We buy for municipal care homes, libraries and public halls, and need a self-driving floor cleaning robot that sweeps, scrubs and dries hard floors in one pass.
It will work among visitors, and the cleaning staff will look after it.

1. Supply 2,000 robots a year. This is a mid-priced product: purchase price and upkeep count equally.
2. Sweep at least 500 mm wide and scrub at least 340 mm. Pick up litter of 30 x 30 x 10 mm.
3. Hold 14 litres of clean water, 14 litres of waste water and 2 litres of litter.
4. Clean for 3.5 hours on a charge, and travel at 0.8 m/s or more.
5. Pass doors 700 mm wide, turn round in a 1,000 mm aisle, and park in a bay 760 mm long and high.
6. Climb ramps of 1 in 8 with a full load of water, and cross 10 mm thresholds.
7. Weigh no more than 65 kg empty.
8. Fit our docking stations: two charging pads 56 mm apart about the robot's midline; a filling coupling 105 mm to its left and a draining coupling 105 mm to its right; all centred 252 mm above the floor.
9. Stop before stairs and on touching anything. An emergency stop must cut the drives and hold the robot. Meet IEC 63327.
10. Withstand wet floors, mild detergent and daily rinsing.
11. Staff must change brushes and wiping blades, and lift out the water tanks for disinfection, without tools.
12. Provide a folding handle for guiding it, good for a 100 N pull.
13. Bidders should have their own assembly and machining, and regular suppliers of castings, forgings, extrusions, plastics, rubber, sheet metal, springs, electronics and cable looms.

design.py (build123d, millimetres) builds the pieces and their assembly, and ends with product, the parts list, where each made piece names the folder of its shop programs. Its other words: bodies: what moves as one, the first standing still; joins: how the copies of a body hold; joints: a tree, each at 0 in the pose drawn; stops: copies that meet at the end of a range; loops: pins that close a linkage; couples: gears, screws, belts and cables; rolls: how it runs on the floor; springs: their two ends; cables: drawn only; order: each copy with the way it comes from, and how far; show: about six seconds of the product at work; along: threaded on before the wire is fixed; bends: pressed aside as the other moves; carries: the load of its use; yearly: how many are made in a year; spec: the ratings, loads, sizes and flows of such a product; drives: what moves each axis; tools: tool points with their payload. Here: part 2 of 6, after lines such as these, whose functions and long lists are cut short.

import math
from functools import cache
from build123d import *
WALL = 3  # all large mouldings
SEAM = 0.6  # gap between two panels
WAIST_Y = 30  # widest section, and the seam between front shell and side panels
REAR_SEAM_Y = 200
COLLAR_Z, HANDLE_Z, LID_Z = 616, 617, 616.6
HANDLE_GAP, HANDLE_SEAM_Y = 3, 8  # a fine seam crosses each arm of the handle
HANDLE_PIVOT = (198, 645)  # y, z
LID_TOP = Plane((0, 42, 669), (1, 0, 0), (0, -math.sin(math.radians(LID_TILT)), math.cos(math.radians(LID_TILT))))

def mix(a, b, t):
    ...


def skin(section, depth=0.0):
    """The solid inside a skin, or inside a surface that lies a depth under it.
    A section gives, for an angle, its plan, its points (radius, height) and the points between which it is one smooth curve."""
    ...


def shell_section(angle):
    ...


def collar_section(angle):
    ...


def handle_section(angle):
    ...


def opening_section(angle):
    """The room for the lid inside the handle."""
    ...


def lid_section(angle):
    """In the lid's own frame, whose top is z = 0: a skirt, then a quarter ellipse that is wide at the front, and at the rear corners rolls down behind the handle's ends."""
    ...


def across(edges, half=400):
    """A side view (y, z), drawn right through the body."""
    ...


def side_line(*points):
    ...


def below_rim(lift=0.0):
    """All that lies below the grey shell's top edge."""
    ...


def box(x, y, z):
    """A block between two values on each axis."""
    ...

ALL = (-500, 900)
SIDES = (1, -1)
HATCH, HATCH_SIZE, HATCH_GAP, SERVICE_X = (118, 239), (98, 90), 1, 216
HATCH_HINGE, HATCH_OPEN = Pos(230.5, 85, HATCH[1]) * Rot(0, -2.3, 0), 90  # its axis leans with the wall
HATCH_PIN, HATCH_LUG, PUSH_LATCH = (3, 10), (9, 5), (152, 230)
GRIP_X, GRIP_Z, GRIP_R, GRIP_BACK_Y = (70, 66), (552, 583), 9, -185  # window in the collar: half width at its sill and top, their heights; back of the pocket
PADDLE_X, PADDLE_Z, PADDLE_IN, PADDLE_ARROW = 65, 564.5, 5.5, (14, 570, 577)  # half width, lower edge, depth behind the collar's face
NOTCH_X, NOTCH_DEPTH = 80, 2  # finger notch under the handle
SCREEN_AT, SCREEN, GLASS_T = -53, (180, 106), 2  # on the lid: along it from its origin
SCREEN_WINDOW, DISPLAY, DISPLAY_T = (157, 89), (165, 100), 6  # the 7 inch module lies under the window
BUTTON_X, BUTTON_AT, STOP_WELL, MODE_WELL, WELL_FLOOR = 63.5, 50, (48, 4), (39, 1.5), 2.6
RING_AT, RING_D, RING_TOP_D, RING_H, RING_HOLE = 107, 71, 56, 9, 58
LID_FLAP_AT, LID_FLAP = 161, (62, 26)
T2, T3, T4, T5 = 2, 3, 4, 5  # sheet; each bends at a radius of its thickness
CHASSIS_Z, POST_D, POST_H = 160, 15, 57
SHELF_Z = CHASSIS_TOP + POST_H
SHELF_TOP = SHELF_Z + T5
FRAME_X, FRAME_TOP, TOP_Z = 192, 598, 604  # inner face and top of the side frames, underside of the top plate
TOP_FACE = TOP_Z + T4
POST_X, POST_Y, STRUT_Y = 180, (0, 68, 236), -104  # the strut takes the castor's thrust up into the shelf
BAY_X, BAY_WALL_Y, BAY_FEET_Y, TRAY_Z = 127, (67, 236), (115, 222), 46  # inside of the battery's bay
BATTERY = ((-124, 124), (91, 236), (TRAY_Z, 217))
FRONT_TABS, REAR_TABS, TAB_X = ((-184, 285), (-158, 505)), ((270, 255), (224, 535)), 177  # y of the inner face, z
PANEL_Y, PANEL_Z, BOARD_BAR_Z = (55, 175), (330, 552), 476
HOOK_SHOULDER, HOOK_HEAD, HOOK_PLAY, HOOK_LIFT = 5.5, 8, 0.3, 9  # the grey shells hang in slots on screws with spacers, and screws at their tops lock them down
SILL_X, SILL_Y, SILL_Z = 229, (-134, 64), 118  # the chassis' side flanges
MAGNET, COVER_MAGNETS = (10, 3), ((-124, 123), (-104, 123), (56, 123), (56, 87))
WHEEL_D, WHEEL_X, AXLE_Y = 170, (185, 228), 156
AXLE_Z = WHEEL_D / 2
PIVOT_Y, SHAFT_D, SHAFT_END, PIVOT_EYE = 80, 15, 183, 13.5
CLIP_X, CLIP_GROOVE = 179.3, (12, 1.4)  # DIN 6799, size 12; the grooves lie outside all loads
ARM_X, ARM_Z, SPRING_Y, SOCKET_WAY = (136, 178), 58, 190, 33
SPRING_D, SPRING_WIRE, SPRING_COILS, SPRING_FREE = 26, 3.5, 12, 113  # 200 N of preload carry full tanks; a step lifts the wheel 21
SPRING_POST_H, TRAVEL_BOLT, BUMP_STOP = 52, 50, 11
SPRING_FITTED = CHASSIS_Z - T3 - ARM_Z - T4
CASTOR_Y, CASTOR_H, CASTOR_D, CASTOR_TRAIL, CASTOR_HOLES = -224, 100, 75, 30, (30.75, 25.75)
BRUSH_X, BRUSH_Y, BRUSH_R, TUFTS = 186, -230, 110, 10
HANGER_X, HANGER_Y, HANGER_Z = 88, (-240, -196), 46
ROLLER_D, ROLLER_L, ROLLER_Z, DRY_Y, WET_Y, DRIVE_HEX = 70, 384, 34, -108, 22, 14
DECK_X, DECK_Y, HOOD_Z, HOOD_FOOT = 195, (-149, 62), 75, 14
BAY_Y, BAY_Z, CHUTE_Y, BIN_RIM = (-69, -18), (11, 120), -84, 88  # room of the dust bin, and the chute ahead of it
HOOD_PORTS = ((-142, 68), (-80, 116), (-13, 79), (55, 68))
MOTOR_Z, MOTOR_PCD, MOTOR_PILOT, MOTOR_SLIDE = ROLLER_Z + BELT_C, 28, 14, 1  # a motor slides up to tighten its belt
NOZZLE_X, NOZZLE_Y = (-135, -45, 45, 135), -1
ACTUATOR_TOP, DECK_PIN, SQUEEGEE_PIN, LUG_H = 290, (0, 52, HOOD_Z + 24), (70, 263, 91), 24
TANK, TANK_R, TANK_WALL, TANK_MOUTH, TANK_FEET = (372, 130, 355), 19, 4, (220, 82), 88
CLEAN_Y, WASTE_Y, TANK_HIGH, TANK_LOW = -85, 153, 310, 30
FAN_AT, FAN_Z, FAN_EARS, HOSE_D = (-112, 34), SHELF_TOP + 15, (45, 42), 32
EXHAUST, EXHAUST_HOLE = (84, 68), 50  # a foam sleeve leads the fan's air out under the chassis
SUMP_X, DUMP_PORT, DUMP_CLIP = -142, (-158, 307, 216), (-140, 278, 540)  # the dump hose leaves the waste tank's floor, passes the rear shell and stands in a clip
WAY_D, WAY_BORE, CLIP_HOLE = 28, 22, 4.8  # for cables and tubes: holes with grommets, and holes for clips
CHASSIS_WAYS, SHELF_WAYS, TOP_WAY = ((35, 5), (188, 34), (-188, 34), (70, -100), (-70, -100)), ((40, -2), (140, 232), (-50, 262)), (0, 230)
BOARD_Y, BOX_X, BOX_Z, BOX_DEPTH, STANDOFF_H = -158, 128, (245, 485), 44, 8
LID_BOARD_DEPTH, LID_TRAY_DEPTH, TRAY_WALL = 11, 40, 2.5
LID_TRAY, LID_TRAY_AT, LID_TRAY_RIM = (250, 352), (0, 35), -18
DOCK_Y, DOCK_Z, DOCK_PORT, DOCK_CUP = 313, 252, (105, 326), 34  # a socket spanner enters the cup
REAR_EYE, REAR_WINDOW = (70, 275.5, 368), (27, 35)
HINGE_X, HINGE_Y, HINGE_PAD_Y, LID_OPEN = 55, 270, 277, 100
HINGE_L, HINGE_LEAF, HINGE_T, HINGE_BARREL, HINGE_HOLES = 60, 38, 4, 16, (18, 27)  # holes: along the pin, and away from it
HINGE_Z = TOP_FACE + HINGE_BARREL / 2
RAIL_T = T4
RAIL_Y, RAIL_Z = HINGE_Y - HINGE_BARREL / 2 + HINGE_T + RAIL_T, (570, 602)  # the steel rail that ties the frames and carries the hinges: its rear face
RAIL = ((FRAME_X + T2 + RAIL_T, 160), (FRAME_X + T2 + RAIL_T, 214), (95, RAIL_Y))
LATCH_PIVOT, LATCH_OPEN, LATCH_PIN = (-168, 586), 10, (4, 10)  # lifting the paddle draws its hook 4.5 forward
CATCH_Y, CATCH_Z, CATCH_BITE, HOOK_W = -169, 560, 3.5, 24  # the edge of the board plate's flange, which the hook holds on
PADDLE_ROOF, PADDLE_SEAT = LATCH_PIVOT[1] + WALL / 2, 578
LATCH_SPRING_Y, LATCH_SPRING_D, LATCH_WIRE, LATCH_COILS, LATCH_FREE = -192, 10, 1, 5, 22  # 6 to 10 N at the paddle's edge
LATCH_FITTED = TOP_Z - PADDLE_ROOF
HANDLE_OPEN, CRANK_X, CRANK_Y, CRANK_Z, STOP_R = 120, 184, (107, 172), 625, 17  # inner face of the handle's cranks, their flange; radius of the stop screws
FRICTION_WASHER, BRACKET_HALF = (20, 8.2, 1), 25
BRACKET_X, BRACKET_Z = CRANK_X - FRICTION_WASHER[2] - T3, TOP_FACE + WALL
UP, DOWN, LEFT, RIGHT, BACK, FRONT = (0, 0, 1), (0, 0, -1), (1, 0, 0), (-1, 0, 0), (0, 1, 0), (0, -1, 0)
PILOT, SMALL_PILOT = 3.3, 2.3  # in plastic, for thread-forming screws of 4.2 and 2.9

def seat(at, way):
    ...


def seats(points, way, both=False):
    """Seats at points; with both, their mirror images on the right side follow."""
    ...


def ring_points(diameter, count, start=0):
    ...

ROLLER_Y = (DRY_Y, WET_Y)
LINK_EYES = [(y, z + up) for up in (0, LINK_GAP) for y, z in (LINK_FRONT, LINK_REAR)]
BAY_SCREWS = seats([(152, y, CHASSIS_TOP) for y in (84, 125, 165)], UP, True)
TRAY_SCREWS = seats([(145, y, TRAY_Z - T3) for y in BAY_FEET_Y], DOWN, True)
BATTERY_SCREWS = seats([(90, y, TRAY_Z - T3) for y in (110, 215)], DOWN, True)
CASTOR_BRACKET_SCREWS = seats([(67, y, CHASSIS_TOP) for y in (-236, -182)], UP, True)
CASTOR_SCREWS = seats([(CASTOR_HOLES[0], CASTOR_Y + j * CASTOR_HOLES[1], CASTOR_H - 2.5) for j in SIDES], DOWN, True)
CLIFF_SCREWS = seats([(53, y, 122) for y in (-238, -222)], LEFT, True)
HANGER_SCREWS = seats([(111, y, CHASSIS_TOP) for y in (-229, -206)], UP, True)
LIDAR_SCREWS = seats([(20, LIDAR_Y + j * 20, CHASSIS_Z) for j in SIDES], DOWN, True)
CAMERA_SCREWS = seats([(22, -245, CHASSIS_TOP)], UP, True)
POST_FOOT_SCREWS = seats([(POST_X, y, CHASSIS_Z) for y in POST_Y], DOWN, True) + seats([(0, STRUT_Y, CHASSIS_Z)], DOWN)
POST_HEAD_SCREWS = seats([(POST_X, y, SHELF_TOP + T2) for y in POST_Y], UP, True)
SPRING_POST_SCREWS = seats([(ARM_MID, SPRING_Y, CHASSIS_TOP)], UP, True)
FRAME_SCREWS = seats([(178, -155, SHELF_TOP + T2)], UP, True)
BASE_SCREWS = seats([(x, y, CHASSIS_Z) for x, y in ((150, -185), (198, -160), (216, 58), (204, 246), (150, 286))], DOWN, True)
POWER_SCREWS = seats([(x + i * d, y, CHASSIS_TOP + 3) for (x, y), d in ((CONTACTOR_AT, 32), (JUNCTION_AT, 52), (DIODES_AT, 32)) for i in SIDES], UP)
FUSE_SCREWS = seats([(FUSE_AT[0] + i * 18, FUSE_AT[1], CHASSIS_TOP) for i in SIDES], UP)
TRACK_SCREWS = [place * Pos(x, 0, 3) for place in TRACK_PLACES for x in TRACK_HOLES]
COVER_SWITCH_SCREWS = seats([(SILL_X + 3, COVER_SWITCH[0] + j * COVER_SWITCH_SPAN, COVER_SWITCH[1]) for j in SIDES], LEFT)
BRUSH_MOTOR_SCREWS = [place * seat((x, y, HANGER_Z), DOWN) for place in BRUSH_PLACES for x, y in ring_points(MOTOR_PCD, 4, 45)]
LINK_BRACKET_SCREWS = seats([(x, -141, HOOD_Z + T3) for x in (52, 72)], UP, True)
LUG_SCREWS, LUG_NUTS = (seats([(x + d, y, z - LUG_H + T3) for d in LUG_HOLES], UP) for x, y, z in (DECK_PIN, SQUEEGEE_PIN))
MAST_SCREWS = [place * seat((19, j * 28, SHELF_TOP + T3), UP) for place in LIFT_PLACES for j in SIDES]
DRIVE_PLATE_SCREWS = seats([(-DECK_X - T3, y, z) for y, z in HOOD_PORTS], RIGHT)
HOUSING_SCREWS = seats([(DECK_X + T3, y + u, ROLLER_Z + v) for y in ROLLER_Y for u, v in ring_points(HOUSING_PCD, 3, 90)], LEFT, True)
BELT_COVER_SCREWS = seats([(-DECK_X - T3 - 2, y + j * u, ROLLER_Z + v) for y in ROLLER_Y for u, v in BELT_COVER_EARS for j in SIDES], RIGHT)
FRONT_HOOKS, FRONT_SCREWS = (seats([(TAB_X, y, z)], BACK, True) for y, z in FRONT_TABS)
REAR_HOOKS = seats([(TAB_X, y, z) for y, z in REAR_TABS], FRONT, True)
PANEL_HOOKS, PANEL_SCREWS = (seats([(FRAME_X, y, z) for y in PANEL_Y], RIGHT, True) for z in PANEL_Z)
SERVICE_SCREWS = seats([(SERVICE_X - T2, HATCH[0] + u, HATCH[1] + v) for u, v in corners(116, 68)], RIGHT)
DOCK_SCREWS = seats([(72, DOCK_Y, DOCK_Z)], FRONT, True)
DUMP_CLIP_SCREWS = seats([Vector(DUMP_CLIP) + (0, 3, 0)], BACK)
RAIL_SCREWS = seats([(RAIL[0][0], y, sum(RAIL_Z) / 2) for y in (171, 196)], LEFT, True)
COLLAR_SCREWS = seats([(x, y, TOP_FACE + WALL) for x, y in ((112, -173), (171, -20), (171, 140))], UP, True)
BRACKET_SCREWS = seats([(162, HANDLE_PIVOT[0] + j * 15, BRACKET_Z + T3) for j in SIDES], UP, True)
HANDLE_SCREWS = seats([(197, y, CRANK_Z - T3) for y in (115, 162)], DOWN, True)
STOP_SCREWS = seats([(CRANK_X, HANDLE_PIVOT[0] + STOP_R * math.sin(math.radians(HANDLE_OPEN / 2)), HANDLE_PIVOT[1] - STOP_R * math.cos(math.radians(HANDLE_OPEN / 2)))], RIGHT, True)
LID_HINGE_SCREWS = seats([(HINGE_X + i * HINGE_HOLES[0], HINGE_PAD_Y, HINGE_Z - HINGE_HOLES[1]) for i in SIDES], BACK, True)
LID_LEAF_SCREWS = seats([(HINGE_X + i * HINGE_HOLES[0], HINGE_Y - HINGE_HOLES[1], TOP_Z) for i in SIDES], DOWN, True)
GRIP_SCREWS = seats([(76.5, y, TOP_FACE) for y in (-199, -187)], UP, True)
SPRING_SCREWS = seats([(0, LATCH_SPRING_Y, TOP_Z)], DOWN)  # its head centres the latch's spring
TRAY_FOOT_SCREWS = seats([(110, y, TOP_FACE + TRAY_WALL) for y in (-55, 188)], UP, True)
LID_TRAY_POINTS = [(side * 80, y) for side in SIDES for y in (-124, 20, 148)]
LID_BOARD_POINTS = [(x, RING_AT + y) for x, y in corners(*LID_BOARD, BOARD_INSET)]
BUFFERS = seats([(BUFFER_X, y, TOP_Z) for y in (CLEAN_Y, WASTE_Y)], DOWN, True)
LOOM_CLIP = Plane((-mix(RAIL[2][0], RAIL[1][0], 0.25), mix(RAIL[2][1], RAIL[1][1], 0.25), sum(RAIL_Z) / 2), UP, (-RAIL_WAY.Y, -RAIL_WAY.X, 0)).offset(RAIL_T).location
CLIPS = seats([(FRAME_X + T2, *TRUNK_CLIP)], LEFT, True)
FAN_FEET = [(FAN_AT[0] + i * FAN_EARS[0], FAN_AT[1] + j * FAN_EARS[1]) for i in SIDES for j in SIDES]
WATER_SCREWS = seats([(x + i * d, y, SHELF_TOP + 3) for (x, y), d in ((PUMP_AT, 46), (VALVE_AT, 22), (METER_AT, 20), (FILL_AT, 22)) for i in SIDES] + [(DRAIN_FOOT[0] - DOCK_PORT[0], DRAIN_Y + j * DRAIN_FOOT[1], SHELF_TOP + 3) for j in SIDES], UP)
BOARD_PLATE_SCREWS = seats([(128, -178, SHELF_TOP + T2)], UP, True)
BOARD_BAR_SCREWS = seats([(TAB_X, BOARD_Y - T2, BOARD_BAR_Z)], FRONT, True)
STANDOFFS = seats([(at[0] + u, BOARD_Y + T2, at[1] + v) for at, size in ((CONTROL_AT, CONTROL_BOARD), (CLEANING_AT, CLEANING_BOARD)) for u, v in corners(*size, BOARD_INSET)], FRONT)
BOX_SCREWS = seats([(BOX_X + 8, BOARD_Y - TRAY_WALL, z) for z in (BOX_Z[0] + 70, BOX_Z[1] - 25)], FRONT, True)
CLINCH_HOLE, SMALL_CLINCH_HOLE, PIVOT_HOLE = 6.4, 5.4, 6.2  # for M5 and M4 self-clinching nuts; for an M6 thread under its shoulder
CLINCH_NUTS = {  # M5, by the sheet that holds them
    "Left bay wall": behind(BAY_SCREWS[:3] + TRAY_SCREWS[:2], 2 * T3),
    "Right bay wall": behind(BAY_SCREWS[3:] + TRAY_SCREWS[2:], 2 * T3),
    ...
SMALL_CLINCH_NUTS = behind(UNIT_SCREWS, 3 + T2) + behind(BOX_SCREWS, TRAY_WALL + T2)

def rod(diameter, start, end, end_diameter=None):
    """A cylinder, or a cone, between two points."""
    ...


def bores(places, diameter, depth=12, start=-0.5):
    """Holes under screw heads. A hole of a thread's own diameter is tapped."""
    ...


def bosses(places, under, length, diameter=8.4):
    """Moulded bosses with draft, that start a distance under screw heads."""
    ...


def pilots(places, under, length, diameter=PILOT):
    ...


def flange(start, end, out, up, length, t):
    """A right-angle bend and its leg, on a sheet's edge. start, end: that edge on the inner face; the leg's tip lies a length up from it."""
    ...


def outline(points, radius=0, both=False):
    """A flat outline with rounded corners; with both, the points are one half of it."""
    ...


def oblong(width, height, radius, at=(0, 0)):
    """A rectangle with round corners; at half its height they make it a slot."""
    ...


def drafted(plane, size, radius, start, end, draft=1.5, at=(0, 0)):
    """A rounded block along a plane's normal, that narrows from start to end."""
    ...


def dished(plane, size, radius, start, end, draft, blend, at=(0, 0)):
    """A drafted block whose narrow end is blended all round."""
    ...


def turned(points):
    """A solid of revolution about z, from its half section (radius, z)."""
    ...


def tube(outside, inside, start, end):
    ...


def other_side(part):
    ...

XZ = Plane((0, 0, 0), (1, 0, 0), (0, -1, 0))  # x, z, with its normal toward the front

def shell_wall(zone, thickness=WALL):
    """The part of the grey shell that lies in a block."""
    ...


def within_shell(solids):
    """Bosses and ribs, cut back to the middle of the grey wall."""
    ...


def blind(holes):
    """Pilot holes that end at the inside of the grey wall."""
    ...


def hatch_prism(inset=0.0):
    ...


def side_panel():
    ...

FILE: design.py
def hatch_lugs(edge, way):
    """The hinge's lugs behind the wall, at a distance above and below the hatch's middle; way: outward or inward from there."""
    points = [(HATCH_HINGE * Pos(0, 0, side * (edge + way * HATCH_LUG[1] / 2))).position for side in SIDES]
    return [drafted(Plane.YZ, HATCH_LUG, 1, x + 4, x - 4, 0.6, (y, z)) for x, y, z in points]


HATCH_PLAY = 0.3
HATCH_EDGE = HATCH_SIZE[1] / 2 - HATCH_GAP
HATCH_PINS = [HATCH_HINGE * seat((0, 0, side * (HATCH_EDGE + HATCH_PLAY + HATCH_LUG[1])), (0, 0, side)) for side in SIDES]
PIN_TIGHT, PIN_FREE = -0.03, 0.1  # a dowel's hole in plastic: reamed to grip it with 1% of strain at most, or drilled to turn on it


@cache
def left_panel_moulding():
    with BuildPart() as panel:
        add(side_panel())
        add(within_shell(bosses(SERVICE_SCREWS, T2, 25)))
        add([hatch_prism(), *blind(pilots(SERVICE_SCREWS, T2, 25))], mode=Mode.SUBTRACT)
        add(hatch_lugs(HATCH_EDGE + HATCH_PLAY, 1))
    return panel.part


@cache
def make_left_panel():
    with BuildPart() as panel:
        add(left_panel_moulding())
        add(bores(HATCH_PINS, HATCH_PIN[0] + PIN_TIGHT, HATCH_LUG[1] + 0.5), mode=Mode.SUBTRACT)
    return panel.part


def make_right_panel():
    return other_side(side_panel())


STRIKE, PLUNGER_OUT = (15, 1.5), 2.5  # a push on the hatch's rear edge lets the latch's plunger spring out, and the next one draws it in


@cache
def hatch_moulding():
    face = SERVICE_X + PLUNGER_OUT + STRIKE[1]
    with BuildPart() as hatch:
        add((hatch_prism(HATCH_GAP) & skin(shell_section)) - skin(shell_section, WALL))
        add([*hatch_lugs(HATCH_EDGE - 0.1, -1), *within_shell([rod(13, (face, *PUSH_LATCH), (face + 24, *PUSH_LATCH), 13.9)])])
        add(blind([rod(9, (face, *PUSH_LATCH), (face + 24, *PUSH_LATCH), 8.1)]), mode=Mode.SUBTRACT)
    return hatch.part


@cache
def make_hatch():
    with BuildPart() as hatch:
        add(hatch_moulding())
        add(bores(HATCH_PINS, HATCH_PIN[0] + PIN_FREE, HATCH_PIN[1] + 1), mode=Mode.SUBTRACT)
    return hatch.part


DOCK_PORTS = seats([(*DOCK_PORT, DOCK_Z)], BACK, True)
DUMP_SEAT, REAR_EYE_SEAT = (Plane(at, LEFT, BACK) for at in (DUMP_PORT, REAR_EYE))
DUMP_PAD = 46  # a flat in the slanting wall: half of it is sunk, and half stands out


def barrel_notches(low, high):
    return [box((x - HINGE_L / 2 - 1, x + HINGE_L / 2 + 1), (HINGE_Y - HINGE_BARREL / 2 - 1, 400), (low, high)) for x in (HINGE_X, -HINGE_X)]


@cache
def make_rear_shell():
    with BuildPart() as shell:
        add(shell_wall(box(ALL, (REAR_SEAM_Y + SEAM / 2, 400), ALL)))
        add(within_shell([*bosses(REAR_HOOKS, T2, 45), *bosses(DOCK_SCREWS, 2, 25, 6.4)]))
        add([place * rod(DOCK_CUP + 5.8, (0, 0, -10), (0, 0, 0), DOCK_CUP + 5.4) for place in DOCK_PORTS])
        add([place * rod(DOCK_CUP + 0.4, (0, 0, -13), (0, 0, -WALL), DOCK_CUP) for place in DOCK_PORTS], mode=Mode.SUBTRACT)
        add(DUMP_SEAT * rod(DUMP_PAD + 5.6, (0, 0, 0), (0, 0, -20), DUMP_PAD + 6.4) - skin(shell_section, WALL / 2))
        add(within_shell([DUMP_SEAT * rod(DUMP_PAD + 5.2, (0, 0, -TANK_WALL), (0, 0, 16), DUMP_PAD + 6), drafted(REAR_EYE_SEAT, (34, 42), 4, 6, 0, 2)]))
        add([DUMP_SEAT * rod(DUMP_PAD, (0, 0, start), (0, 0, end), DUMP_PAD + 0.8) for start, end in ((0, 20), (-TANK_WALL, -24))], mode=Mode.SUBTRACT)
        add([*bores([DUMP_SEAT.location], HOSE_PORT[0], 5), drafted(REAR_EYE_SEAT, (REAR_WINDOW[0] + 0.4, REAR_WINDOW[1] + 0.4), 2.2, 8, -1)], mode=Mode.SUBTRACT)
        add(bosses(DUMP_CLIP_SCREWS, 3, 11))
        add(pilots(DUMP_CLIP_SCREWS, 3, 15), mode=Mode.SUBTRACT)
        add([place * turned([(0, RAIL_Y - HINGE_PAD_Y), (5.3, RAIL_Y - HINGE_PAD_Y), (5.5, -3), (5.3, 0), (0, 0)]) for place in LID_HINGE_SCREWS])
        add(barrel_notches(HINGE_Z - HINGE_BARREL / 2 - 1, 700), mode=Mode.SUBTRACT)
        add([*blind([*pilots(REAR_HOOKS, T2, 22), *pilots(DOCK_SCREWS, 2, 10, SMALL_PILOT)]), *pilots(LID_HINGE_SCREWS, 0, 9, 5.8), *bores(DOCK_PORTS, 20.3, 4)], mode=Mode.SUBTRACT)
        add(Solid.extrude(XZ.offset(-DOCK_Y) * oblong(120, 28, 6, (0, DOCK_Z)), (0, 30, 0)), mode=Mode.SUBTRACT)
        add([Solid.extrude(XZ.offset(-265) * oblong(70, 4, 2, (side * 70, 400 + 11 * k)), (0, 25, 0)) for side in SIDES for k in range(6)], mode=Mode.SUBTRACT)  # vents
    return shell.part


def collar_body(depth):
    top = COLLAR_Z - depth
    notch = Solid.extrude(XZ.offset(206 - depth) * outline([(NOTCH_X - 4 + depth, top - NOTCH_DEPTH), (NOTCH_X + 6 + depth, top + 3)], both=True), (0, -60, 0))
    return (skin(collar_section, depth) & box(ALL, ALL, (500, top))) - notch


def collar_cups(grow=0.0):
    """Sunk seats on the top plate, for the collar's screws and the feet of the handle's brackets."""
    top = COLLAR_Z + (-1.5 if grow else 1)
    pockets = [drafted(Plane.XY, (35.4 + 2 * grow, 2 * BRACKET_HALF + 1.4 + 2 * grow), 0.5 + grow, top, BRACKET_Z - grow, 1, (side * (BRACKET_X - 14), HANDLE_PIVOT[0])) for side in SIDES]
    return pockets + [place * rod(11.6 + 2 * grow, (0, 0, -grow), (0, 0, top - place.position.Z), 12.4 + 2 * grow) for place in COLLAR_SCREWS]


def grip_window():
    """It is open toward the collar's lower edge, where the cup's sill closes it."""
    foot = (mix(*GRIP_X, -1), mix(*GRIP_Z, -1) - 10)
    return Solid.extrude(XZ.offset(205) * outline([foot, (GRIP_X[1], GRIP_Z[1])], GRIP_R, both=True), (0, -100, 0))


@cache
def make_collar():
    with BuildPart() as collar:
        add(collar_body(0.0) - below_rim(SEAM))
        add(collar_body(WALL), mode=Mode.SUBTRACT)
        add([skin(opening_section, 25.0) & box(ALL, (-400, 244), ALL), *barrel_notches(500, 700)], mode=Mode.SUBTRACT)
        add(collar_cups(WALL))
        add([*collar_cups(), *bores(COLLAR_SCREWS + BRACKET_SCREWS, 6.6, 7)], mode=Mode.SUBTRACT)
        add(grip_window(), mode=Mode.SUBTRACT)
    return collar.part


GRIP_INSIDE, LATCH_EAR = WALL + 0.3, (4.4, 14)  # the cup and the paddle each have two ears for the pins
CUP_EAR_X, PADDLE_EAR_X = PADDLE_X + 2.2, PADDLE_X - 2.7
LATCH_PINS = seats([(CUP_EAR_X + LATCH_EAR[0] / 2, *LATCH_PIVOT)], LEFT, True)


def grip_body(depth):
    """The cup's outside, or a surface under it. The top plate is its lid."""
    back = GRIP_BACK_Y + TRAY_WALL
    return dished(Plane.XY, (2 * (GRIP_X[0] + 3.5 - depth), 2 * (50 - depth)), 6 - depth, TOP_Z + bool(depth), GRIP_Z[0] - TRAY_WALL + depth, 1, 4.5 - depth, (0, back - 49))


def paddle_way():
    """The paddle lies on the cup's back wall, and reaches over it to its pivot."""
    return drafted(Plane.XY, (2 * PADDLE_X + 5, 26), 3, TOP_Z + 1, PADDLE_SEAT, 3, (0, GRIP_BACK_Y - 3))


@cache
def grip_moulding():
    y, z = LATCH_PIVOT
    sill = (skin(collar_section, 0.8) & box((1 - GRIP_X[0], GRIP_X[0] - 1), (-300, 0), (530, GRIP_Z[0]))) - skin(collar_section, GRIP_INSIDE + 0.4)
    with BuildPart() as cup:
        add(grip_body(0.0) & skin(collar_section, GRIP_INSIDE))
        add([drafted(Plane.XY, size, 1.2, TOP_Z, z - 7, 0.6, (side * x, y + aft)) for side in SIDES  # cranked arms carry the ears
             for size, x, aft in (((3, 20), GRIP_X[0] + 1.8, -14), ((7, 3), GRIP_X[0] - 0.6, -5.3), (LATCH_EAR, CUP_EAR_X, 0.1))])
        add([drafted(Plane(place), (8.6, 8.6), 1.6, -T4, -T4 - 17, 0.7) for place in GRIP_SCREWS])
        add([grip_body(TRAY_WALL), paddle_way(), *pilots(GRIP_SCREWS, T4, 14.5)], mode=Mode.SUBTRACT)
        add(sill - below_rim(SEAM))
    return cup.part


@cache
def make_grip_cup():
    with BuildPart() as cup:
        add(grip_moulding())
        add(bores(LATCH_PINS, LATCH_PIN[0] + PIN_TIGHT, LATCH_EAR[0] + 1), mode=Mode.SUBTRACT)
    return cup.part


def paddle_body(depth):
    """Its face follows the collar."""
    shape = dished(Plane.XY, (2 * (PADDLE_X - depth), 2 * (45 - depth)), 5 - depth, PADDLE_Z - 5, PADDLE_ROOF - depth, 1, 4 - depth, (0, CATCH_Y - 46.5))
    return shape & skin(collar_section, PADDLE_IN + depth)


def below_paddle():
    return across(side_line((-300, PADDLE_Z), (-208, PADDLE_Z), (-194, PADDLE_SEAT), (-100, PADDLE_SEAT), (-100, 500), (-300, 500), (-300, PADDLE_Z)))


def paddle_arrow():
    width, low, high = PADDLE_ARROW
    return Solid.extrude(XZ.offset(210) * outline([(width / 2, low), (0, high)], 0.6, both=True), (0, -60, 0)) - skin(collar_section, PADDLE_IN + 0.4)


HOOK_BACK = ((CATCH_Y - 0.6, CATCH_Z), (CATCH_Y - 1.6, PADDLE_SEAT))  # it leans, for the mould


@cache
def paddle_moulding():
    (y, z), lift, nose, ahead = LATCH_PIVOT, math.radians(LATCH_OPEN), CATCH_Y + CATCH_BITE, 32
    hook = [(CATCH_Y - 5.4, PADDLE_ROOF - 2), (CATCH_Y - 4.8, CATCH_Z - 9), (CATCH_Y - 2, CATCH_Z - 9), (nose, CATCH_Z - 2), (nose, CATCH_Z), *HOOK_BACK, (CATCH_Y - 4, PADDLE_ROOF - 2)]
    with BuildPart() as paddle:
        add(paddle_body(0.0) - below_paddle())
        add([drafted(Plane.XY, LATCH_EAR, 1.2, PADDLE_SEAT, z + 6, 1, (side * PADDLE_EAR_X, y - 1)) for side in SIDES])
        add([paddle_body(WALL), paddle_arrow()], mode=Mode.SUBTRACT)
        add(across(side_line(*hook, hook[0])) & drafted(Plane.XY, (HOOK_W, 60), 1, PADDLE_ROOF, CATCH_Z - 10, 1, (0, y)))  # its ramp lets the top latch as it shuts
        add([drafted(Plane.XY, (7, 12), 1, CATCH_Z - 10, CATCH_Z - WALL, 1, (side * 5, CATCH_Y + 4.2)) for side in SIDES], mode=Mode.SUBTRACT)  # it is cored out to three ribs
        add([drafted(Plane.XY, (2.4, 14), 1, PADDLE_ROOF - 1, z + (TOP_Z - z - ahead * math.sin(lift)) / math.cos(lift), 0.6, (side * 40, y - ahead + 7)) for side in SIDES])  # they meet the top plate, and lift it
        add(Pos(0, LATCH_SPRING_Y, PADDLE_ROOF) * turned([(2, 0), (3.8, 0), (3.6, 2.5), (2.2, 2.5)]))  # the spring's spigot
    return paddle.part


@cache
def make_paddle():
    with BuildPart() as paddle:
        add(paddle_moulding())
        add(bores(LATCH_PINS, LATCH_PIN[0] + PIN_FREE, LATCH_PIN[1] + 1), mode=Mode.SUBTRACT)
    return paddle.part


def make_latch_spring():
    with BuildPart() as spring:
        add(tube(LATCH_SPRING_D, LATCH_SPRING_D - 2 * LATCH_WIRE, 0, LATCH_FITTED))
    return spring.part


def handle_ends(depth=0.0):
    """The handle from the side: round about its pivot. Inside."""
    y, z = HANDLE_PIVOT
    r = z - HANDLE_Z - depth
    if depth:
        arc = Edge.make_three_point_arc((0, y + r, z), (0, y + r * 0.6, z + r * 0.8), (0, y, z + r))
        return across([arc, *side_line((y, z + r), (y - 40, z + r + 4), (-300, z + r + 4), (-300, 590), (y + 40, 590), (y + 40, z - 1), (y + r, z))])
    return across([Edge.make_three_point_arc((0, y, z - r), (0, y + r, z), (0, y, z + r)), *side_line((y, z + r), (y - 40, z + r + 4), (-300, z + r + 4), (-300, z - r), (y, z - r))])


@cache
def handle_room(depth):
    return (skin(handle_section, depth) & handle_ends(depth)) - skin(opening_section, -depth)


def pivot_notch(x, front, rear, lean=3):
    """Room for the handle's cranks or brackets, open downward."""
    y, z = HANDLE_PIVOT
    return across(side_line((front - 5, 600), (front, z - 5), (y - 11, z + 13), (y + 10, z + 13), (rear, z - 3), (rear + lean, 600), (front - 5, 600)), x)


def crank_notch():
    return pivot_notch(CRANK_X + T3 + 1.5, CRANK_Y[0] - 2, HANDLE_PIVOT[0] + 22)


@cache
def make_handle():
    rib = Solid.extrude(XZ * outline([(0.8, HANDLE_Z + 3), (1.25, 680)], both=True), (0, -330, 0))
    with BuildPart() as handle:
        add(handle_room(0.0))
        add(handle_room(WALL), mode=Mode.SUBTRACT)
        add([solid & handle_room(WALL / 2) for solid in (*(Pos(0, WAIST_Y) * Rot(0, 0, angle) * rib for angle in range(-100, 101, 20)), *bosses(HANDLE_SCREWS, T3, 45, 8))])
        add([*(hole & handle_room(WALL - 0.3) for hole in pilots(HANDLE_SCREWS, T3, 45, PILOT + 0.1)), crank_notch()], mode=Mode.SUBTRACT)
        add(box(ALL, (HANDLE_SEAM_Y, HANDLE_SEAM_Y + SEAM), ALL) - skin(handle_section, SEAM / 2), mode=Mode.SUBTRACT)
    return handle.part


@cache
def make_left_crank():
    """It lies in the handle's inner wall."""
    (y, z), (front, rear), root = HANDLE_PIVOT, CRANK_Y, CRANK_Z + T3
    with BuildPart() as crank:
        with BuildSketch(Plane.YZ.offset(CRANK_X)):
            add(outline([(front, root), (y + 17, root), (y + 21, z - 11), (y + 21, z - 4), (y + 8, z + 11), (y - 10, z + 11), (front, root + 10)]))
        extrude(amount=T3)
        add(flange((CRANK_X + T3, front, root), (CRANK_X + T3, rear, root), DOWN, LEFT, 17, T3))
        add([*bores(HANDLE_SCREWS[:2], 4.6, 4), *bores(STOP_SCREWS[:1], 5, 4), cross_hole(PIVOT_HOLE, y, z)], mode=Mode.SUBTRACT)
    return crank.part


def make_right_crank():
    return other_side(make_left_crank())


STOP_HEAD, BRACKET_BORE = 8.5, 8.1


def make_handle_bracket():
    """The origin is the pivot, on the inner face. The head of the crank's stop screw runs in the slot."""
    root, play = BRACKET_Z + 2 * T3 - HANDLE_PIVOT[1], 0.25
    sweep = HANDLE_OPEN - 2 * math.degrees(play / STOP_R)
    with BuildPart() as bracket:
        with BuildSketch(Plane.YZ):
            add(outline([(BRACKET_HALF, root), (BRACKET_HALF, -5), (9, 11)], both=True))
            Circle(BRACKET_BORE / 2, mode=Mode.SUBTRACT)
            with BuildLine(mode=Mode.PRIVATE) as path:
                CenterArc((0, 0), STOP_R, 270 - sweep / 2, sweep)
            SlotArc(path.edge(), STOP_HEAD + 2 * play, mode=Mode.SUBTRACT)
        extrude(amount=T3)
        add(flange((0, -BRACKET_HALF, root), (0, BRACKET_HALF, root), DOWN, RIGHT, 30, T3))
        add([Pos(-BRACKET_X, -HANDLE_PIVOT[0], -HANDLE_PIVOT[1]) * hole for hole in bores(BRACKET_SCREWS[:2], 5.5, 4)], mode=Mode.SUBTRACT)
    return bracket.part


@cache
def lid_body(depth):
    return Pos(0, -LID_TOP.origin.Y) * skin(lid_section, depth) & box(ALL, ALL, (-100, -depth))


def lid_wells(grow=0.0):
    """Recesses for the glass, the two buttons and the flap."""
    top = -1.5 if grow else 1
    wells = [rod(d + 2 * grow, (x, BUTTON_AT, -depth - grow), (x, BUTTON_AT, top), d + 2 * grow + 0.4) for x, (d, depth) in ((-BUTTON_X, STOP_WELL), (BUTTON_X, MODE_WELL))]
    return wells + [drafted(Plane.XY, (w + 1.4 + 2 * grow, h + 1.4 + 2 * grow), r + grow, top, -GLASS_T - grow, at=(0, y)) for (w, h), r, y in ((SCREEN, 4, SCREEN_AT), (LID_FLAP, 13.7, LID_FLAP_AT))]


def below_lid():
    """In the lid's frame: all under its lower edge, with the notches for the handle's pivots and the hinges' barrels."""
    barrel = Solid.extrude(XZ.offset(-250) * outline([(HINGE_L / 2 + 2, LID_Z - 2), (HINGE_L / 2 + 1, HINGE_Z + HINGE_BARREL / 2 + 1)], both=True), (0, 60, 0))
    pivots = pivot_notch(400, HANDLE_PIVOT[0] - BRACKET_HALF - 1, HANDLE_PIVOT[0] + 20, 6)
    return LID_TOP.location.inverse() * (box(ALL, ALL, (400, LID_Z)) + [pivots, *(Pos(side * HINGE_X, 0) * barrel for side in SIDES)])


@cache
def make_lid():
    screws = seats([(x, y, -LID_TRAY_DEPTH) for x, y in LID_TRAY_POINTS], DOWN)
    board = seats([(x, y, -LID_BOARD_DEPTH) for x, y in LID_BOARD_POINTS], DOWN)
    with BuildPart() as lid:
        add(lid_body(0.0) - below_lid())
        add(lid_body(WALL), mode=Mode.SUBTRACT)
        add([*lid_wells(WELL_FLOOR), *(boss & lid_body(WALL / 2) for boss in bosses(screws, TRAY_WALL, LID_TRAY_DEPTH)), *bosses(board, 0, LID_BOARD_DEPTH - 2, 6.4)])
        add([*lid_wells(), *(hole & lid_body(WALL + 0.2) for hole in pilots(screws, TRAY_WALL, LID_TRAY_DEPTH)), *pilots(board, 0, LID_BOARD_DEPTH - 2.4, SMALL_PILOT)], mode=Mode.SUBTRACT)
        add([drafted(Plane.XY, size, 0.9, -GLASS_T - 1, -GLASS_T - WELL_FLOOR - 3, 1, (x, SCREEN_AT + y)) for side in SIDES  # ribs that locate the display
             for size, x, y in (((2, 40), side * (DISPLAY[0] / 2 + 1.2), 0), ((60, 2), 0, side * (DISPLAY[1] / 2 + 1.2)))])
        with BuildSketch(Plane.XY.offset(1)):
            add(oblong(*SCREEN_WINDOW, 2, (0, SCREEN_AT)))
            add(oblong(30, 12, 3, (0, LID_FLAP_AT)))  # way to the loom's service plug
            for x, y, diameter in ((-BUTTON_X, BUTTON_AT, 16.2), (BUTTON_X, BUTTON_AT, 19.2), (0, RING_AT, RING_HOLE)):
                with Locations((x, y)):
                    Circle(diameter / 2)
        extrude(amount=-9, mode=Mode.SUBTRACT)
    return lid.part


def tray_body(depth):
    """In the lid's frame: the tray with its four hollow feet, which stand on the top plate."""
    above = LID_TOP.location.inverse() * box(ALL, ALL, (TOP_FACE + depth, 800))
    points = [LID_TOP.to_local_coords(place.position) for place in TRAY_FOOT_SCREWS]
    feet = [rod(20 - 2 * depth, (x, y, depth + 1 - LID_TRAY_DEPTH), (x, y, -80), 18.4 - 2 * depth) & above for x, y, _ in points]
    return dished(Plane.XY, [side - 2 * depth for side in LID_TRAY], 22 - depth, LID_TRAY_RIM, depth - LID_TRAY_DEPTH, 2, 3.75 - depth, LID_TRAY_AT) + feet


def make_lid_tray():
    with BuildPart() as tray:
        add(tray_body(0.0))
        add(tray_body(TRAY_WALL), mode=Mode.SUBTRACT)
        with BuildSketch(Plane.XY.offset(-LID_TRAY_DEPTH)):
            with Locations(*LID_TRAY_POINTS):
                Circle(2.4)
            add(oblong(26, 44, 10, (0, 180)))  # the loom's way
        extrude(amount=TRAY_WALL, mode=Mode.SUBTRACT)
        add([Pos(LID_TOP.to_local_coords(place.position)) * rod(6, (0, 0, 1), (0, 0, -4)) for place in TRAY_FOOT_SCREWS], mode=Mode.SUBTRACT)
    return tray.part


def make_light_ring():
    r, top, hole = RING_D / 2, RING_TOP_D / 2, RING_HOLE / 2
    with BuildPart() as ring:
        add(turned([(r, 0), (r - 0.1, 2.5), (top, RING_H), (top - 2, RING_H), (top - 2.05, RING_H - 2), (top - 5, RING_H - 2), (top - 4.9, RING_H - 4), (top - 1.5, RING_H - 4),
                    (top - 1.2, -2.5), (hole - 0.2, -2.5), (hole - 0.1, 0), (hole, 4.2), (hole + 0.8, 4.2), (r - 1.95, 1.5), (r - 1.9, 0)]))
    return ring.part


def make_ring_cap():
    with BuildPart() as cap:
        Cylinder(RING_TOP_D / 2 - 2.2, 2, align=(Align.CENTER, Align.CENTER, Align.MIN))
    return cap.part


def make_lid_flap():
    with BuildPart() as flap:
        add(drafted(Plane.XY, LID_FLAP, LID_FLAP[1] / 2, 0, -GLASS_T, 2))
        bead = -GLASS_T - WELL_FLOOR - 0.1
        add([drafted(Plane.XY, (29.9, 11.9), 2.95, -GLASS_T, bead, 0.5), drafted(Plane.XY, (30.8, 12.8), 3.4, bead, bead - 1.4, 25)])  # plug with a bead
        add(drafted(Plane.XY, (27, 9), 1.5, bead - 1.4, -GLASS_T, 1), mode=Mode.SUBTRACT)
        add(rod(7, (0, 0, 0), (0, 0, -0.5), 5), mode=Mode.SUBTRACT)
    return flap.part


# ================================================================ chassis and frame
def actuator_way(pin):
    return oblong(74, 40, 10, (pin[0] - 19, pin[1]))


def ways(points):
    return [oblong(WAY_D, WAY_D, WAY_D, at) for at in points]

@cache
def make_chassis():
    edge, (low_y, low_z) = SILL_X - 2 * T3, COVER_MAGNETS[-1]
    with BuildPart() as plate:
        with BuildSketch(Plane.XY.offset(CHASSIS_Z)):
            add(outline([(45, -253), (120, -240), (185, -205), (edge, -140), (edge, 84), (WHEEL_X[0] - 4, 84), (WHEEL_X[0] - 4, 224), (212, 224), (212, 254), (160, 296), (92, 296), (92, 245)], 4, both=True))
            add(oblong(2 * BAY_X, 151, 2, (0, 163.5)), mode=Mode.SUBTRACT)  # battery
            add([actuator_way(DECK_PIN), oblong(EXHAUST_HOLE, EXHAUST_HOLE, EXHAUST_HOLE, FAN_AT), *ways(CHASSIS_WAYS)], mode=Mode.SUBTRACT)
        extrude(amount=T3)
        for side in SIDES:  # the sills carry the nose, and the side covers' magnets hold on them
            add(flange((side * edge, SILL_Y[0], CHASSIS_Z), (side * edge, SILL_Y[1], CHASSIS_Z), (side, 0, 0), DOWN, CHASSIS_Z - SILL_Z, T3))
            add(box((side * (SILL_X - T3), side * SILL_X), (low_y - 7, SILL_Y[1]), (low_z - 6, SILL_Z)))
        add(box(ALL, (CHUTE_Y - 10, BAY_Y[1] + 12), (0, BAY_Z[1] + 5)), mode=Mode.SUBTRACT)  # the bin and the service end draw out under them
        add([*bores(BAY_SCREWS + CASTOR_BRACKET_SCREWS + HANGER_SCREWS, 5.5, 4), *bores(POST_FOOT_SCREWS + SPRING_POST_SCREWS, 6.6, 4), *bores(BASE_SCREWS, 4.8, 4),
             *bores(LIDAR_SCREWS + CAMERA_SCREWS, 3.4, 4), *bores(FUSE_SCREWS, 4.5, 4), *bores(POWER_SCREWS + TRACK_SCREWS + COVER_SWITCH_SCREWS, 3, 7)], mode=Mode.SUBTRACT)
    return plate.part


def hat(half, floor, top, span, brim, t):
    """Both walls and brims of a hat section that hangs under a plate; half: its inside."""
    parts = []
    for side in SIDES:
        parts.append(flange((side * (half - t), span[0], floor), (side * (half - t), span[1], floor), (side, 0, 0), UP, top - 2 * t - floor, t))
        parts.append(flange((side * (half + t), span[0], top - 2 * t), (side * (half + t), span[1], top - 2 * t), UP, (side, 0, 0), brim - half - t, t))
    return parts


def cross_hole(diameter, y, z):
    return rod(diameter, (-300, y, z), (300, y, z))


@cache
def make_left_bay_wall():
    """Carries the pivot shaft and the spring's post above, and the battery's tray below."""
    face, (front, rear), low, high = BAY_X + T3, BAY_WALL_Y, TRAY_Z + 2 * T3, CHASSIS_Z - 2 * T3
    with BuildPart() as wall:
        with BuildSketch(Plane.YZ.offset(BAY_X)):
            add(outline([(front, low), (rear, low), (rear, high), (front, high)]))
            add(oblong(100, 60, 12, (165, 102)), mode=Mode.SUBTRACT)
        extrude(amount=T3)
        add(flange((face, front, high), (face, rear, high), UP, LEFT, 43, T3))
        add([flange((face, y - 14, low), (face, y + 14, low), DOWN, LEFT, 24, T3) for y in BAY_FEET_Y])
        add([*bores(CLINCH_NUTS["Left bay wall"], CLINCH_HOLE, T3), *bores(SPRING_POST_SCREWS, 6.6, 7), cross_hole(SHAFT_D + 0.1, PIVOT_Y, AXLE_Z)], mode=Mode.SUBTRACT)
    return wall.part


def make_right_bay_wall():
    return other_side(make_left_bay_wall())


def make_battery_tray():
    """It drops out with the battery on four screws."""
    with BuildPart() as tray:
        with BuildSketch(Plane.XY.offset(TRAY_Z - T3)):
            add(outline([(BAY_X + 27, BATTERY[1][0] + 4), (BAY_X + 27, BATTERY[1][1])], 5, both=True))
            add(oblong(150, 100, 15, (0, 165)), mode=Mode.SUBTRACT)
        extrude(amount=T3)
        add(bores(TRAY_SCREWS + BATTERY_SCREWS, 5.5, 4), mode=Mode.SUBTRACT)
    return tray.part


def make_castor_bracket():
    half = 47
    with BuildPart() as bracket:
        with BuildSketch(Plane.XY.offset(CASTOR_H)):
            add(oblong(2 * (half - T3), 92, 4, (0, CASTOR_Y + 10)))
        extrude(amount=T3)
        add(hat(half, CASTOR_H + T3, CHASSIS_Z, (-246, -172), 78, T3))
        add([*bores(CLINCH_NUTS["Castor bracket"], CLINCH_HOLE, T3), *bores(CASTOR_SCREWS, 6.6, 7), *bores(CLIFF_SCREWS, 3, 7)], mode=Mode.SUBTRACT)
    return bracket.part


@cache
def make_left_hanger():
    """Carries a side brush's motor, and the front eyes of the deck's links."""
    face, (front, rear), low, high = HANGER_X + T3, HANGER_Y, HANGER_Z + 2 * T3, CHASSIS_Z - 2 * T3
    with BuildPart() as hanger:
        add(box((HANGER_X, face), HANGER_Y, (low, high)))
        add([flange((face, front, high), (face, rear, high), UP, LEFT, 33, T3), flange((face, front, low), (face, rear, low), DOWN, LEFT, 20, T3)])
        with BuildSketch(Plane.XY.offset(HANGER_Z)):
            add(outline([(face + 20, front), (BRUSH_X - 4, BRUSH_Y - 19.5), (BRUSH_X + 4, BRUSH_Y + 19.5), (face + 20, rear)]))
            with Locations((BRUSH_X, BRUSH_Y)):
                Circle(21)
                Circle(9.1, mode=Mode.SUBTRACT)
        extrude(amount=T3)
        add([*bores(CLINCH_NUTS["Left hanger"], CLINCH_HOLE, T3), *bores(BRUSH_MOTOR_SCREWS[:4], 3.4, 4), *(cross_hole(PIVOT_HOLE, y, z) for y, z in LINK_EYES[::2])], mode=Mode.SUBTRACT)
    return hanger.part


def make_right_hanger():
    return other_side(make_left_hanger())


POST_THREAD = 14


def tapped_post(height):
    with BuildPart() as post:
        Cylinder(POST_D / 2, height, align=(Align.CENTER, Align.CENTER, Align.MIN))
        chamfer(post.edges().filter_by(GeomType.CIRCLE), 0.5)
        for end, way in ((0, UP), (height, DOWN)):
            add(seat((0, 0, end), way) * turned([(0, 0), (3, 0), (3, POST_THREAD), (2.5, POST_THREAD), (2.5, POST_THREAD + 4), (0, POST_THREAD + 5.5)]), mode=Mode.SUBTRACT)
    return post.part


def make_post():
    return tapped_post(POST_H)


def make_spring_post():
    return tapped_post(SPRING_POST_H)


@cache
def make_shelf():
    """The tanks' floor, and the roof of the lidar's slot."""
    with BuildPart() as shelf:
        with BuildSketch(Plane.XY.offset(SHELF_Z)):
            add(outline([(45, -241), (104, -232), (153, -210), (188, -179), (210, -130), (217, -70), (195, -45), (195, 256), (150, 298), (32, 298), (32, 286), (21, 286), (21, 240)], 3, both=True))
            add([actuator_way(DECK_PIN), actuator_way(SQUEEGEE_PIN), oblong(110, 96, 20, (0, WASTE_Y))], mode=Mode.SUBTRACT)
            add([oblong(46, 60, 18, (SUMP_X, WASTE_Y + 6)), outline([(-164, 232), (-136, 232), (-136, 310), (-184, 310), (-170, 254)], 5)], mode=Mode.SUBTRACT)  # the dump hose's way
            with Locations(*((side * TANK_FEET, y) for side in SIDES for y in (CLEAN_Y, WASTE_Y))):
                Circle(22, mode=Mode.SUBTRACT)
            with Locations(FAN_AT):  # the fan's exhaust
                Circle(EXHAUST[0] / 2 + 0.2, mode=Mode.SUBTRACT)
            add(ways(SHELF_WAYS), mode=Mode.SUBTRACT)
        extrude(amount=T5)
        add([*bores(POST_HEAD_SCREWS, 6.6, 9), *bores(FRAME_SCREWS + MAST_SCREWS + BOARD_PLATE_SCREWS, 5, 9), *bores(WATER_SCREWS, 4, 9),
             *(rod(4, (x, y, SHELF_Z), (x, y, SHELF_TOP)) for x, y in FAN_FEET)], mode=Mode.SUBTRACT)
    return shelf.part


def hook_slot(place, length, keyhole=False):
    """A slot that rises from the spacer on a shell's screw; a keyhole lets the head through at its top."""
    plane, width = Plane(place.position, Vector(UP).cross(Plane(place).z_dir), Plane(place).z_dir), HOOK_SHOULDER + 0.5
    faces = [oblong(width, length + width, width / 2, (0, length / 2 + 0.25))] + [oblong(HOOK_HEAD + 1, HOOK_HEAD + 1, HOOK_HEAD, (0, length))] * keyhole
    return [Solid.extrude(plane * face, plane.z_dir * -T2) for face in faces]


@cache
def make_left_frame():
    low, top, rail = SHELF_TOP + 2 * T2, FRAME_TOP, RAIL[1][1] - 8
    (front_low, front_high), (rear_low, rear_high) = ([y + way * T2 for y, _ in tabs] for tabs, way in ((FRONT_TABS, 1), (REAR_TABS, -1)))
    with BuildPart() as frame:
        with BuildSketch(Plane.YZ.offset(FRAME_X)):
            add(outline([(front_low + 14, 259), (front_low + 14, low), (rear_low, low), (rear_low, 276), (rear_high, 335), (rail, 385), (rail, 480), (rear_high, 512), (rear_high, 556), (rail, RAIL_Z[0] - 4), (rail, top), (-100, top), (front_high, 528), (front_high, 440), (front_low, 310), (front_low, 268)], 4))
            add([outline(points, 14) for points in ([(-142, 243), (25, 243), (25, 380), (-125, 380), (-166, 302), (-166, 272)], [(-125, 410), (25, 410), (25, 560), (-90, 560), (-125, 510)],
                                                    [(80, 355), (178, 355), (178, 535), (80, 535)], [(60, 243), (200, 243), (200, 300), (60, 300)])], mode=Mode.SUBTRACT)
        extrude(amount=T2)
        for tabs, edges, way in ((FRONT_TABS, (front_low, front_high), FRONT), (REAR_TABS, (rear_low, rear_high), BACK)):
            add([flange((FRAME_X, y, z - 14), (FRAME_X, y, z + 14), way, RIGHT, 25, T2) for y, (_, z) in zip(edges, tabs)])
        add(flange((FRAME_X, front_high, BOARD_BAR_Z - 12), (FRAME_X, front_high, FRONT_TABS[1][1]), FRONT, RIGHT, 25, T2))
        add([flange((FRAME_X, y - half, low), (FRAME_X, y + half, low), DOWN, RIGHT, 23, T2) for y, half in (*((y, 13) for y in POST_Y), (-155, 9))])
        add([*bores(POST_HEAD_SCREWS[:3], 6.6, 3), *bores(FRAME_SCREWS[:1] + BOARD_BAR_SCREWS[:1], 5.5, 3), *bores(CLIPS[:1] + FRONT_SCREWS[:1] + PANEL_SCREWS[:2], CLIP_HOLE, 3),
             *bores(CLINCH_NUTS["Left frame"], CLINCH_HOLE, T2)], mode=Mode.SUBTRACT)
        add([cut for place in FRONT_HOOKS[:1] + REAR_HOOKS[:2] for cut in hook_slot(place, 16)] + [cut for place in PANEL_HOOKS[:2] for cut in hook_slot(place, HOOK_LIFT, True)], mode=Mode.SUBTRACT)
    return frame.part


def make_right_frame():
    return other_side(make_left_frame())


def make_hinge_rail():
    """It runs round the waste tank, from one frame to the other."""
    (x, front), *bends = RAIL
    plan = outline([(x, front - 20), *bends], 2 * RAIL_T, both=True)
    with BuildPart() as rail:
        with BuildSketch(Plane.XY.offset(RAIL_Z[0])):
            add(plan)
            add(Face(plan.outer_wire().offset_2d(-RAIL_T)), mode=Mode.SUBTRACT)
        extrude(amount=RAIL_Z[1] - RAIL_Z[0])
        split(bisect_by=Plane.XZ.offset(-front), keep=Keep.BOTTOM)
        add([*bores(RAIL_SCREWS, 5.5, RAIL_T + 1), *bores(LID_HINGE_SCREWS, 5.5, 12), *bores([LOOM_CLIP], CLIP_HOLE, RAIL_T + 1)], mode=Mode.SUBTRACT)
    return rail.part


def make_top_plate():
    """The backbone of the top: it carries hinges, latch, collar, handle and lid."""
    edge = FRAME_X - 4 - 2 * T4
    with BuildPart() as plate:
        with BuildSketch(Plane.XY.offset(TOP_Z)):
            add(outline([(84, -206), (124, -184), (edge, -116), (edge, 218), (140, 240), (96, HINGE_Y - 14)], 5, both=True))
            add([oblong(196, 350, 15, (0, 29)), *ways([TOP_WAY]), *(oblong(32, 180, 16, (side * 141, 35)) for side in SIDES)], mode=Mode.SUBTRACT)
        extrude(amount=T4)
        add([flange((side * edge, -108, TOP_Z), (side * edge, 208, TOP_Z), (side, 0, 0), DOWN, 15, T4) for side in SIDES])
        add([*bores(CLINCH_NUTS["Top plate"], CLINCH_HOLE, T4 + 0.5), *bores(BUFFERS + SPRING_SCREWS, 4, 5), *bores(LID_LEAF_SCREWS, 5.5, 5), *bores(GRIP_SCREWS, 4.6, 5)], mode=Mode.SUBTRACT)
    return plate.part


def make_board_plate():
    """Its upper flange is the catch of the top's latch."""
    low, bar, top, catch = SHELF_TOP + 2 * T2, BOARD_BAR_Z, CATCH_Z + 0.2 - T2, 50
    with BuildPart() as plate:
        with BuildSketch(XZ.offset(-BOARD_Y)):
            add(outline([(BOX_X + 16, low), (BOX_X + 16, bar - 14), (TAB_X + 9, bar - 14), (TAB_X + 9, bar + 12), (BOX_X, bar + 12), (catch + 8, top)], 4, both=True))
        extrude(amount=-T2)
        add(flange((-catch, BOARD_Y, top), (catch, BOARD_Y, top), UP, FRONT, BOARD_Y - CATCH_Y, T2))
        add(flange((-138, BOARD_Y, low), (138, BOARD_Y, low), DOWN, FRONT, 30, T2))
        add([*bores(CLINCH_NUTS["Board plate"], CLINCH_HOLE, T2), *bores(BOARD_PLATE_SCREWS, 5.5, 3), *bores(STANDOFFS, 4.2, 1, -3), *bores(SMALL_CLINCH_NUTS, SMALL_CLINCH_HOLE, T2)], mode=Mode.SUBTRACT)
    return plate.part


BOX_GATE = (282, 44, 34, 2)  # cable gate in each side: z, height, depth, lean of its edges


def make_board_cover():
    size, at, face = (2 * BOX_X, BOX_Z[1] - BOX_Z[0]), (0, sum(BOX_Z) / 2), -BOARD_Y
    with BuildPart() as cover:
        add(dished(XZ, size, 8, face, face + BOX_DEPTH, 1.5, 3.75, at))
        add([drafted(XZ, (22, 14), 5, face, face + TRAY_WALL, 1.5, (place.position.X * 0.985, place.position.Z)) for place in BOX_SCREWS])
        add(dished(XZ, (size[0] - 2 * TRAY_WALL, size[1] - 2 * TRAY_WALL), 8 - TRAY_WALL, face, face + BOX_DEPTH - TRAY_WALL, 1.5, 1.25, at), mode=Mode.SUBTRACT)
        add([*bores(BOX_SCREWS, 4.5, 3), box_gate()], mode=Mode.SUBTRACT)
    return cover.part


def box_gate(lift=0.0):
    z, height, depth, lean = BOX_GATE
    half, tip = height / 2 + lift, BOARD_Y - depth - lift
    return across(side_line((BOARD_Y + 1, z - half - lean), (tip, z - half), (tip, z + half), (BOARD_Y + 1, z + half + lean), (BOARD_Y + 1, z - half - lean)))


CHARGE_SOCKET, POWER_SWITCH = ((HATCH[0], HATCH[1] + side * 17) for side in SIDES)


def make_service_plate():
    with BuildPart() as plate:
        with BuildSketch(Plane.YZ.offset(SERVICE_X - T2)):
            add(oblong(130, 88, 5, (HATCH[0], HATCH[1] - 1)))
            add(oblong(9.4, 80, 2, (HATCH_HINGE.position.Y - 6.35, HATCH[1] + 18)), mode=Mode.SUBTRACT)  # the hatch's front edge swings into this slot, and stops there
            with Locations(POWER_SWITCH):
                Circle(9.6, mode=Mode.SUBTRACT)
            with Locations(CHARGE_SOCKET):
                Circle(10.1, mode=Mode.SUBTRACT)
            with Locations(PUSH_LATCH):
                Circle(5, mode=Mode.SUBTRACT)
        extrude(amount=T2)
        add(bores(SERVICE_SCREWS, 4.8, 3), mode=Mode.SUBTRACT)
    return plate.part


# ================================================================ wheel arms
BUSH_SEAT, LINK_SEAT = SHAFT_D + 2, 10  # reamed H7, for flanged plain bushes


def make_pivot_shaft():
    """Plain where it is loaded: 45 N m at the bump stop are 135 MPa. The arms' bushes locate it against the bay walls."""
    r, groove, width = SHAFT_D / 2, CLIP_GROOVE[0] / 2, CLIP_GROOVE[1]
    half = [(r, CLIP_X), (groove, CLIP_X), (groove, CLIP_X + width), (r, CLIP_X + width), (r, SHAFT_END - 0.8), (r - 0.8, SHAFT_END), (0, SHAFT_END)]
    with BuildPart() as shaft:
        add(turned([*((x, -z) for x, z in half[::-1]), *half]))
    return shaft.part


@cache
def make_left_wheel_arm():
    """About its middle plane, x = 0. The outer wall takes the axle's moment, 23 N m at the bump stop; a socket reaches the nut through the inner one."""
    half, floor = (ARM_X[1] - ARM_X[0]) / 2 - T4, ARM_Z + T4
    web, root = (PIVOT_Y + 24, SPRING_Y + 18), floor + T4
    with BuildPart() as arm:
        add(box((T4 - half, half - T4), web, (ARM_Z, floor)))
        for side in SIDES:
            add(flange((side * (half - T4), web[0], floor), (side * (half - T4), web[1], floor), (side, 0, 0), UP, T4 + 4, T4))
            with BuildSketch(Plane.YZ.offset(side * half)):
                add(outline([(web[0], root), (web[1], root), (web[1], AXLE_Z + 9), (AXLE_Y + 16, AXLE_Z + 24), (AXLE_Y - 16, AXLE_Z + 24), (PIVOT_Y, AXLE_Z + PIVOT_EYE), (PIVOT_Y, AXLE_Z - PIVOT_EYE), (web[0] - 6, root + 5), (web[0], root + 5)]))
                with Locations((PIVOT_Y, AXLE_Z)):
                    Circle(PIVOT_EYE)
            extrude(amount=side * T4)
        add([cross_hole(BUSH_SEAT, PIVOT_Y, AXLE_Z), cross_hole(16.3, AXLE_Y, AXLE_Z) & box(ALL, ALL, (AXLE_Z - 6.6, AXLE_Z + 6.6))], mode=Mode.SUBTRACT)  # the axle's flats
        add(rod(SOCKET_WAY, (0, AXLE_Y, AXLE_Z), (-half - T4, AXLE_Y, AXLE_Z)), mode=Mode.SUBTRACT)
        add(Solid.extrude(Plane.XY.offset(ARM_Z) * oblong(9, 18, 4.5, (0, SPRING_Y)), (0, 0, T4)), mode=Mode.SUBTRACT)
    return arm.part


def make_right_wheel_arm():
    return other_side(make_left_wheel_arm())


def make_wheel_spring():
    with BuildPart() as spring:
        add(tube(SPRING_D, SPRING_D - 2 * SPRING_WIRE, 0, SPRING_FITTED))
    return spring.part


# ================================================================ cleaning deck
HOOD_THREAD, LEDGE_T, LEDGE_LIP = 14, 2.5, 5


def hood_section():
    """One extrusion: the dry roller's tunnel, the chute with its deflector, the bin's bay with its ledge, and the wet roller's tunnel."""
    (front, rear), (bay_front, bay_rear), (ledge, roof), t = DECK_Y, BAY_Y, BAY_Z, T3
    under, lip, chute = HOOD_Z - t, bay_front - LEDGE_T, CHUTE_Y - LEDGE_T
    return [(front, HOOD_FOOT), (front + t, HOOD_FOOT), (front + t, 56), (front + 15, 62), (front + 15, under), (CHUTE_Y, under), (CHUTE_Y, roof - 16), (CHUTE_Y + 16, roof), (bay_rear, roof), (bay_rear, ledge),
            (bay_front, ledge), (bay_front, ledge + LEDGE_LIP), (lip, ledge + LEDGE_LIP), (lip, ledge - LEDGE_T), (bay_rear + t, ledge - LEDGE_T), (bay_rear + t, under),
            (rear - 18, under), (rear - 18, 63), (rear - t, 58), (rear - t, HOOD_FOOT), (rear, HOOD_FOOT),
            (rear, HOOD_Z), (bay_rear + 11, HOOD_Z), (bay_rear + 11, 85), (bay_rear + t, 89), (bay_rear + t, roof + t), (chute, roof + t), (chute, HOOD_Z), (front, HOOD_Z)]


HOOD_END_HOLES = seats([(DECK_X, y, z) for y, z in HOOD_PORTS[::3]], LEFT) + seats([(-DECK_X, y, z) for y, z in HOOD_PORTS], RIGHT)
HOOD_TOP_HOLES = [place * Pos(0, 0, -T3) for place in LINK_BRACKET_SCREWS + LUG_SCREWS]
NOZZLES = seats([(x, NOZZLE_Y, HOOD_Z) for x in NOZZLE_X], UP)


def make_deck_hood():
    with BuildPart() as hood:
        with BuildSketch(Plane.YZ):
            add(outline(hood_section()))
        extrude(amount=DECK_X, both=True)
        add([*bores(HOOD_END_HOLES, 5, HOOD_THREAD), *bores(HOOD_END_HOLES, 4.2, HOOD_THREAD + 3), *bores(HOOD_TOP_HOLES, 5, 20), *bores(NOZZLES, PIVOT_HOLE, 4)], mode=Mode.SUBTRACT)
    return hood.part


def end_plate(tops):
    front, rear = DECK_Y
    with BuildSketch(mode=Mode.PRIVATE) as plate:
        add(outline([(front, HOOD_FOOT + 8), (front + 24, HOOD_FOOT - 4), (rear - 10, HOOD_FOOT - 4), (rear, HOOD_FOOT + 4), *tops], 4))
        with Locations(*((y, ROLLER_Z) for y in ROLLER_Y)):
            Circle(11, mode=Mode.SUBTRACT)
    return plate.sketch


def make_drive_plate():
    top = BAY_Z[1] + T3
    with BuildPart() as plate:
        extrude(Plane.YZ.offset(-DECK_X) * end_plate([(DECK_Y[1], top - 8), (DECK_Y[1] - 8, top), (DECK_Y[0] + 8, top), (DECK_Y[0], top - 8)]), amount=T3, dir=RIGHT)
        add([*bores(DRIVE_PLATE_SCREWS, 5.5, 4), *bores(HOUSING_SCREWS, 3.4, 4), *bores(BELT_COVER_SCREWS, 3, 6)], mode=Mode.SUBTRACT)
        with BuildSketch(Plane.YZ.offset(-DECK_X)):
            for width, points in ((MOTOR_PILOT + 0.2, [(0, 0)]), (3.4, ring_points(MOTOR_PCD, 4))):
                with Locations(*((y + u, MOTOR_Z + v) for y in ROLLER_Y for u, v in points)):
                    SlotCenterToCenter(2 * MOTOR_SLIDE, width, rotation=90)
        extrude(amount=-T3, mode=Mode.SUBTRACT)
    return plate.part
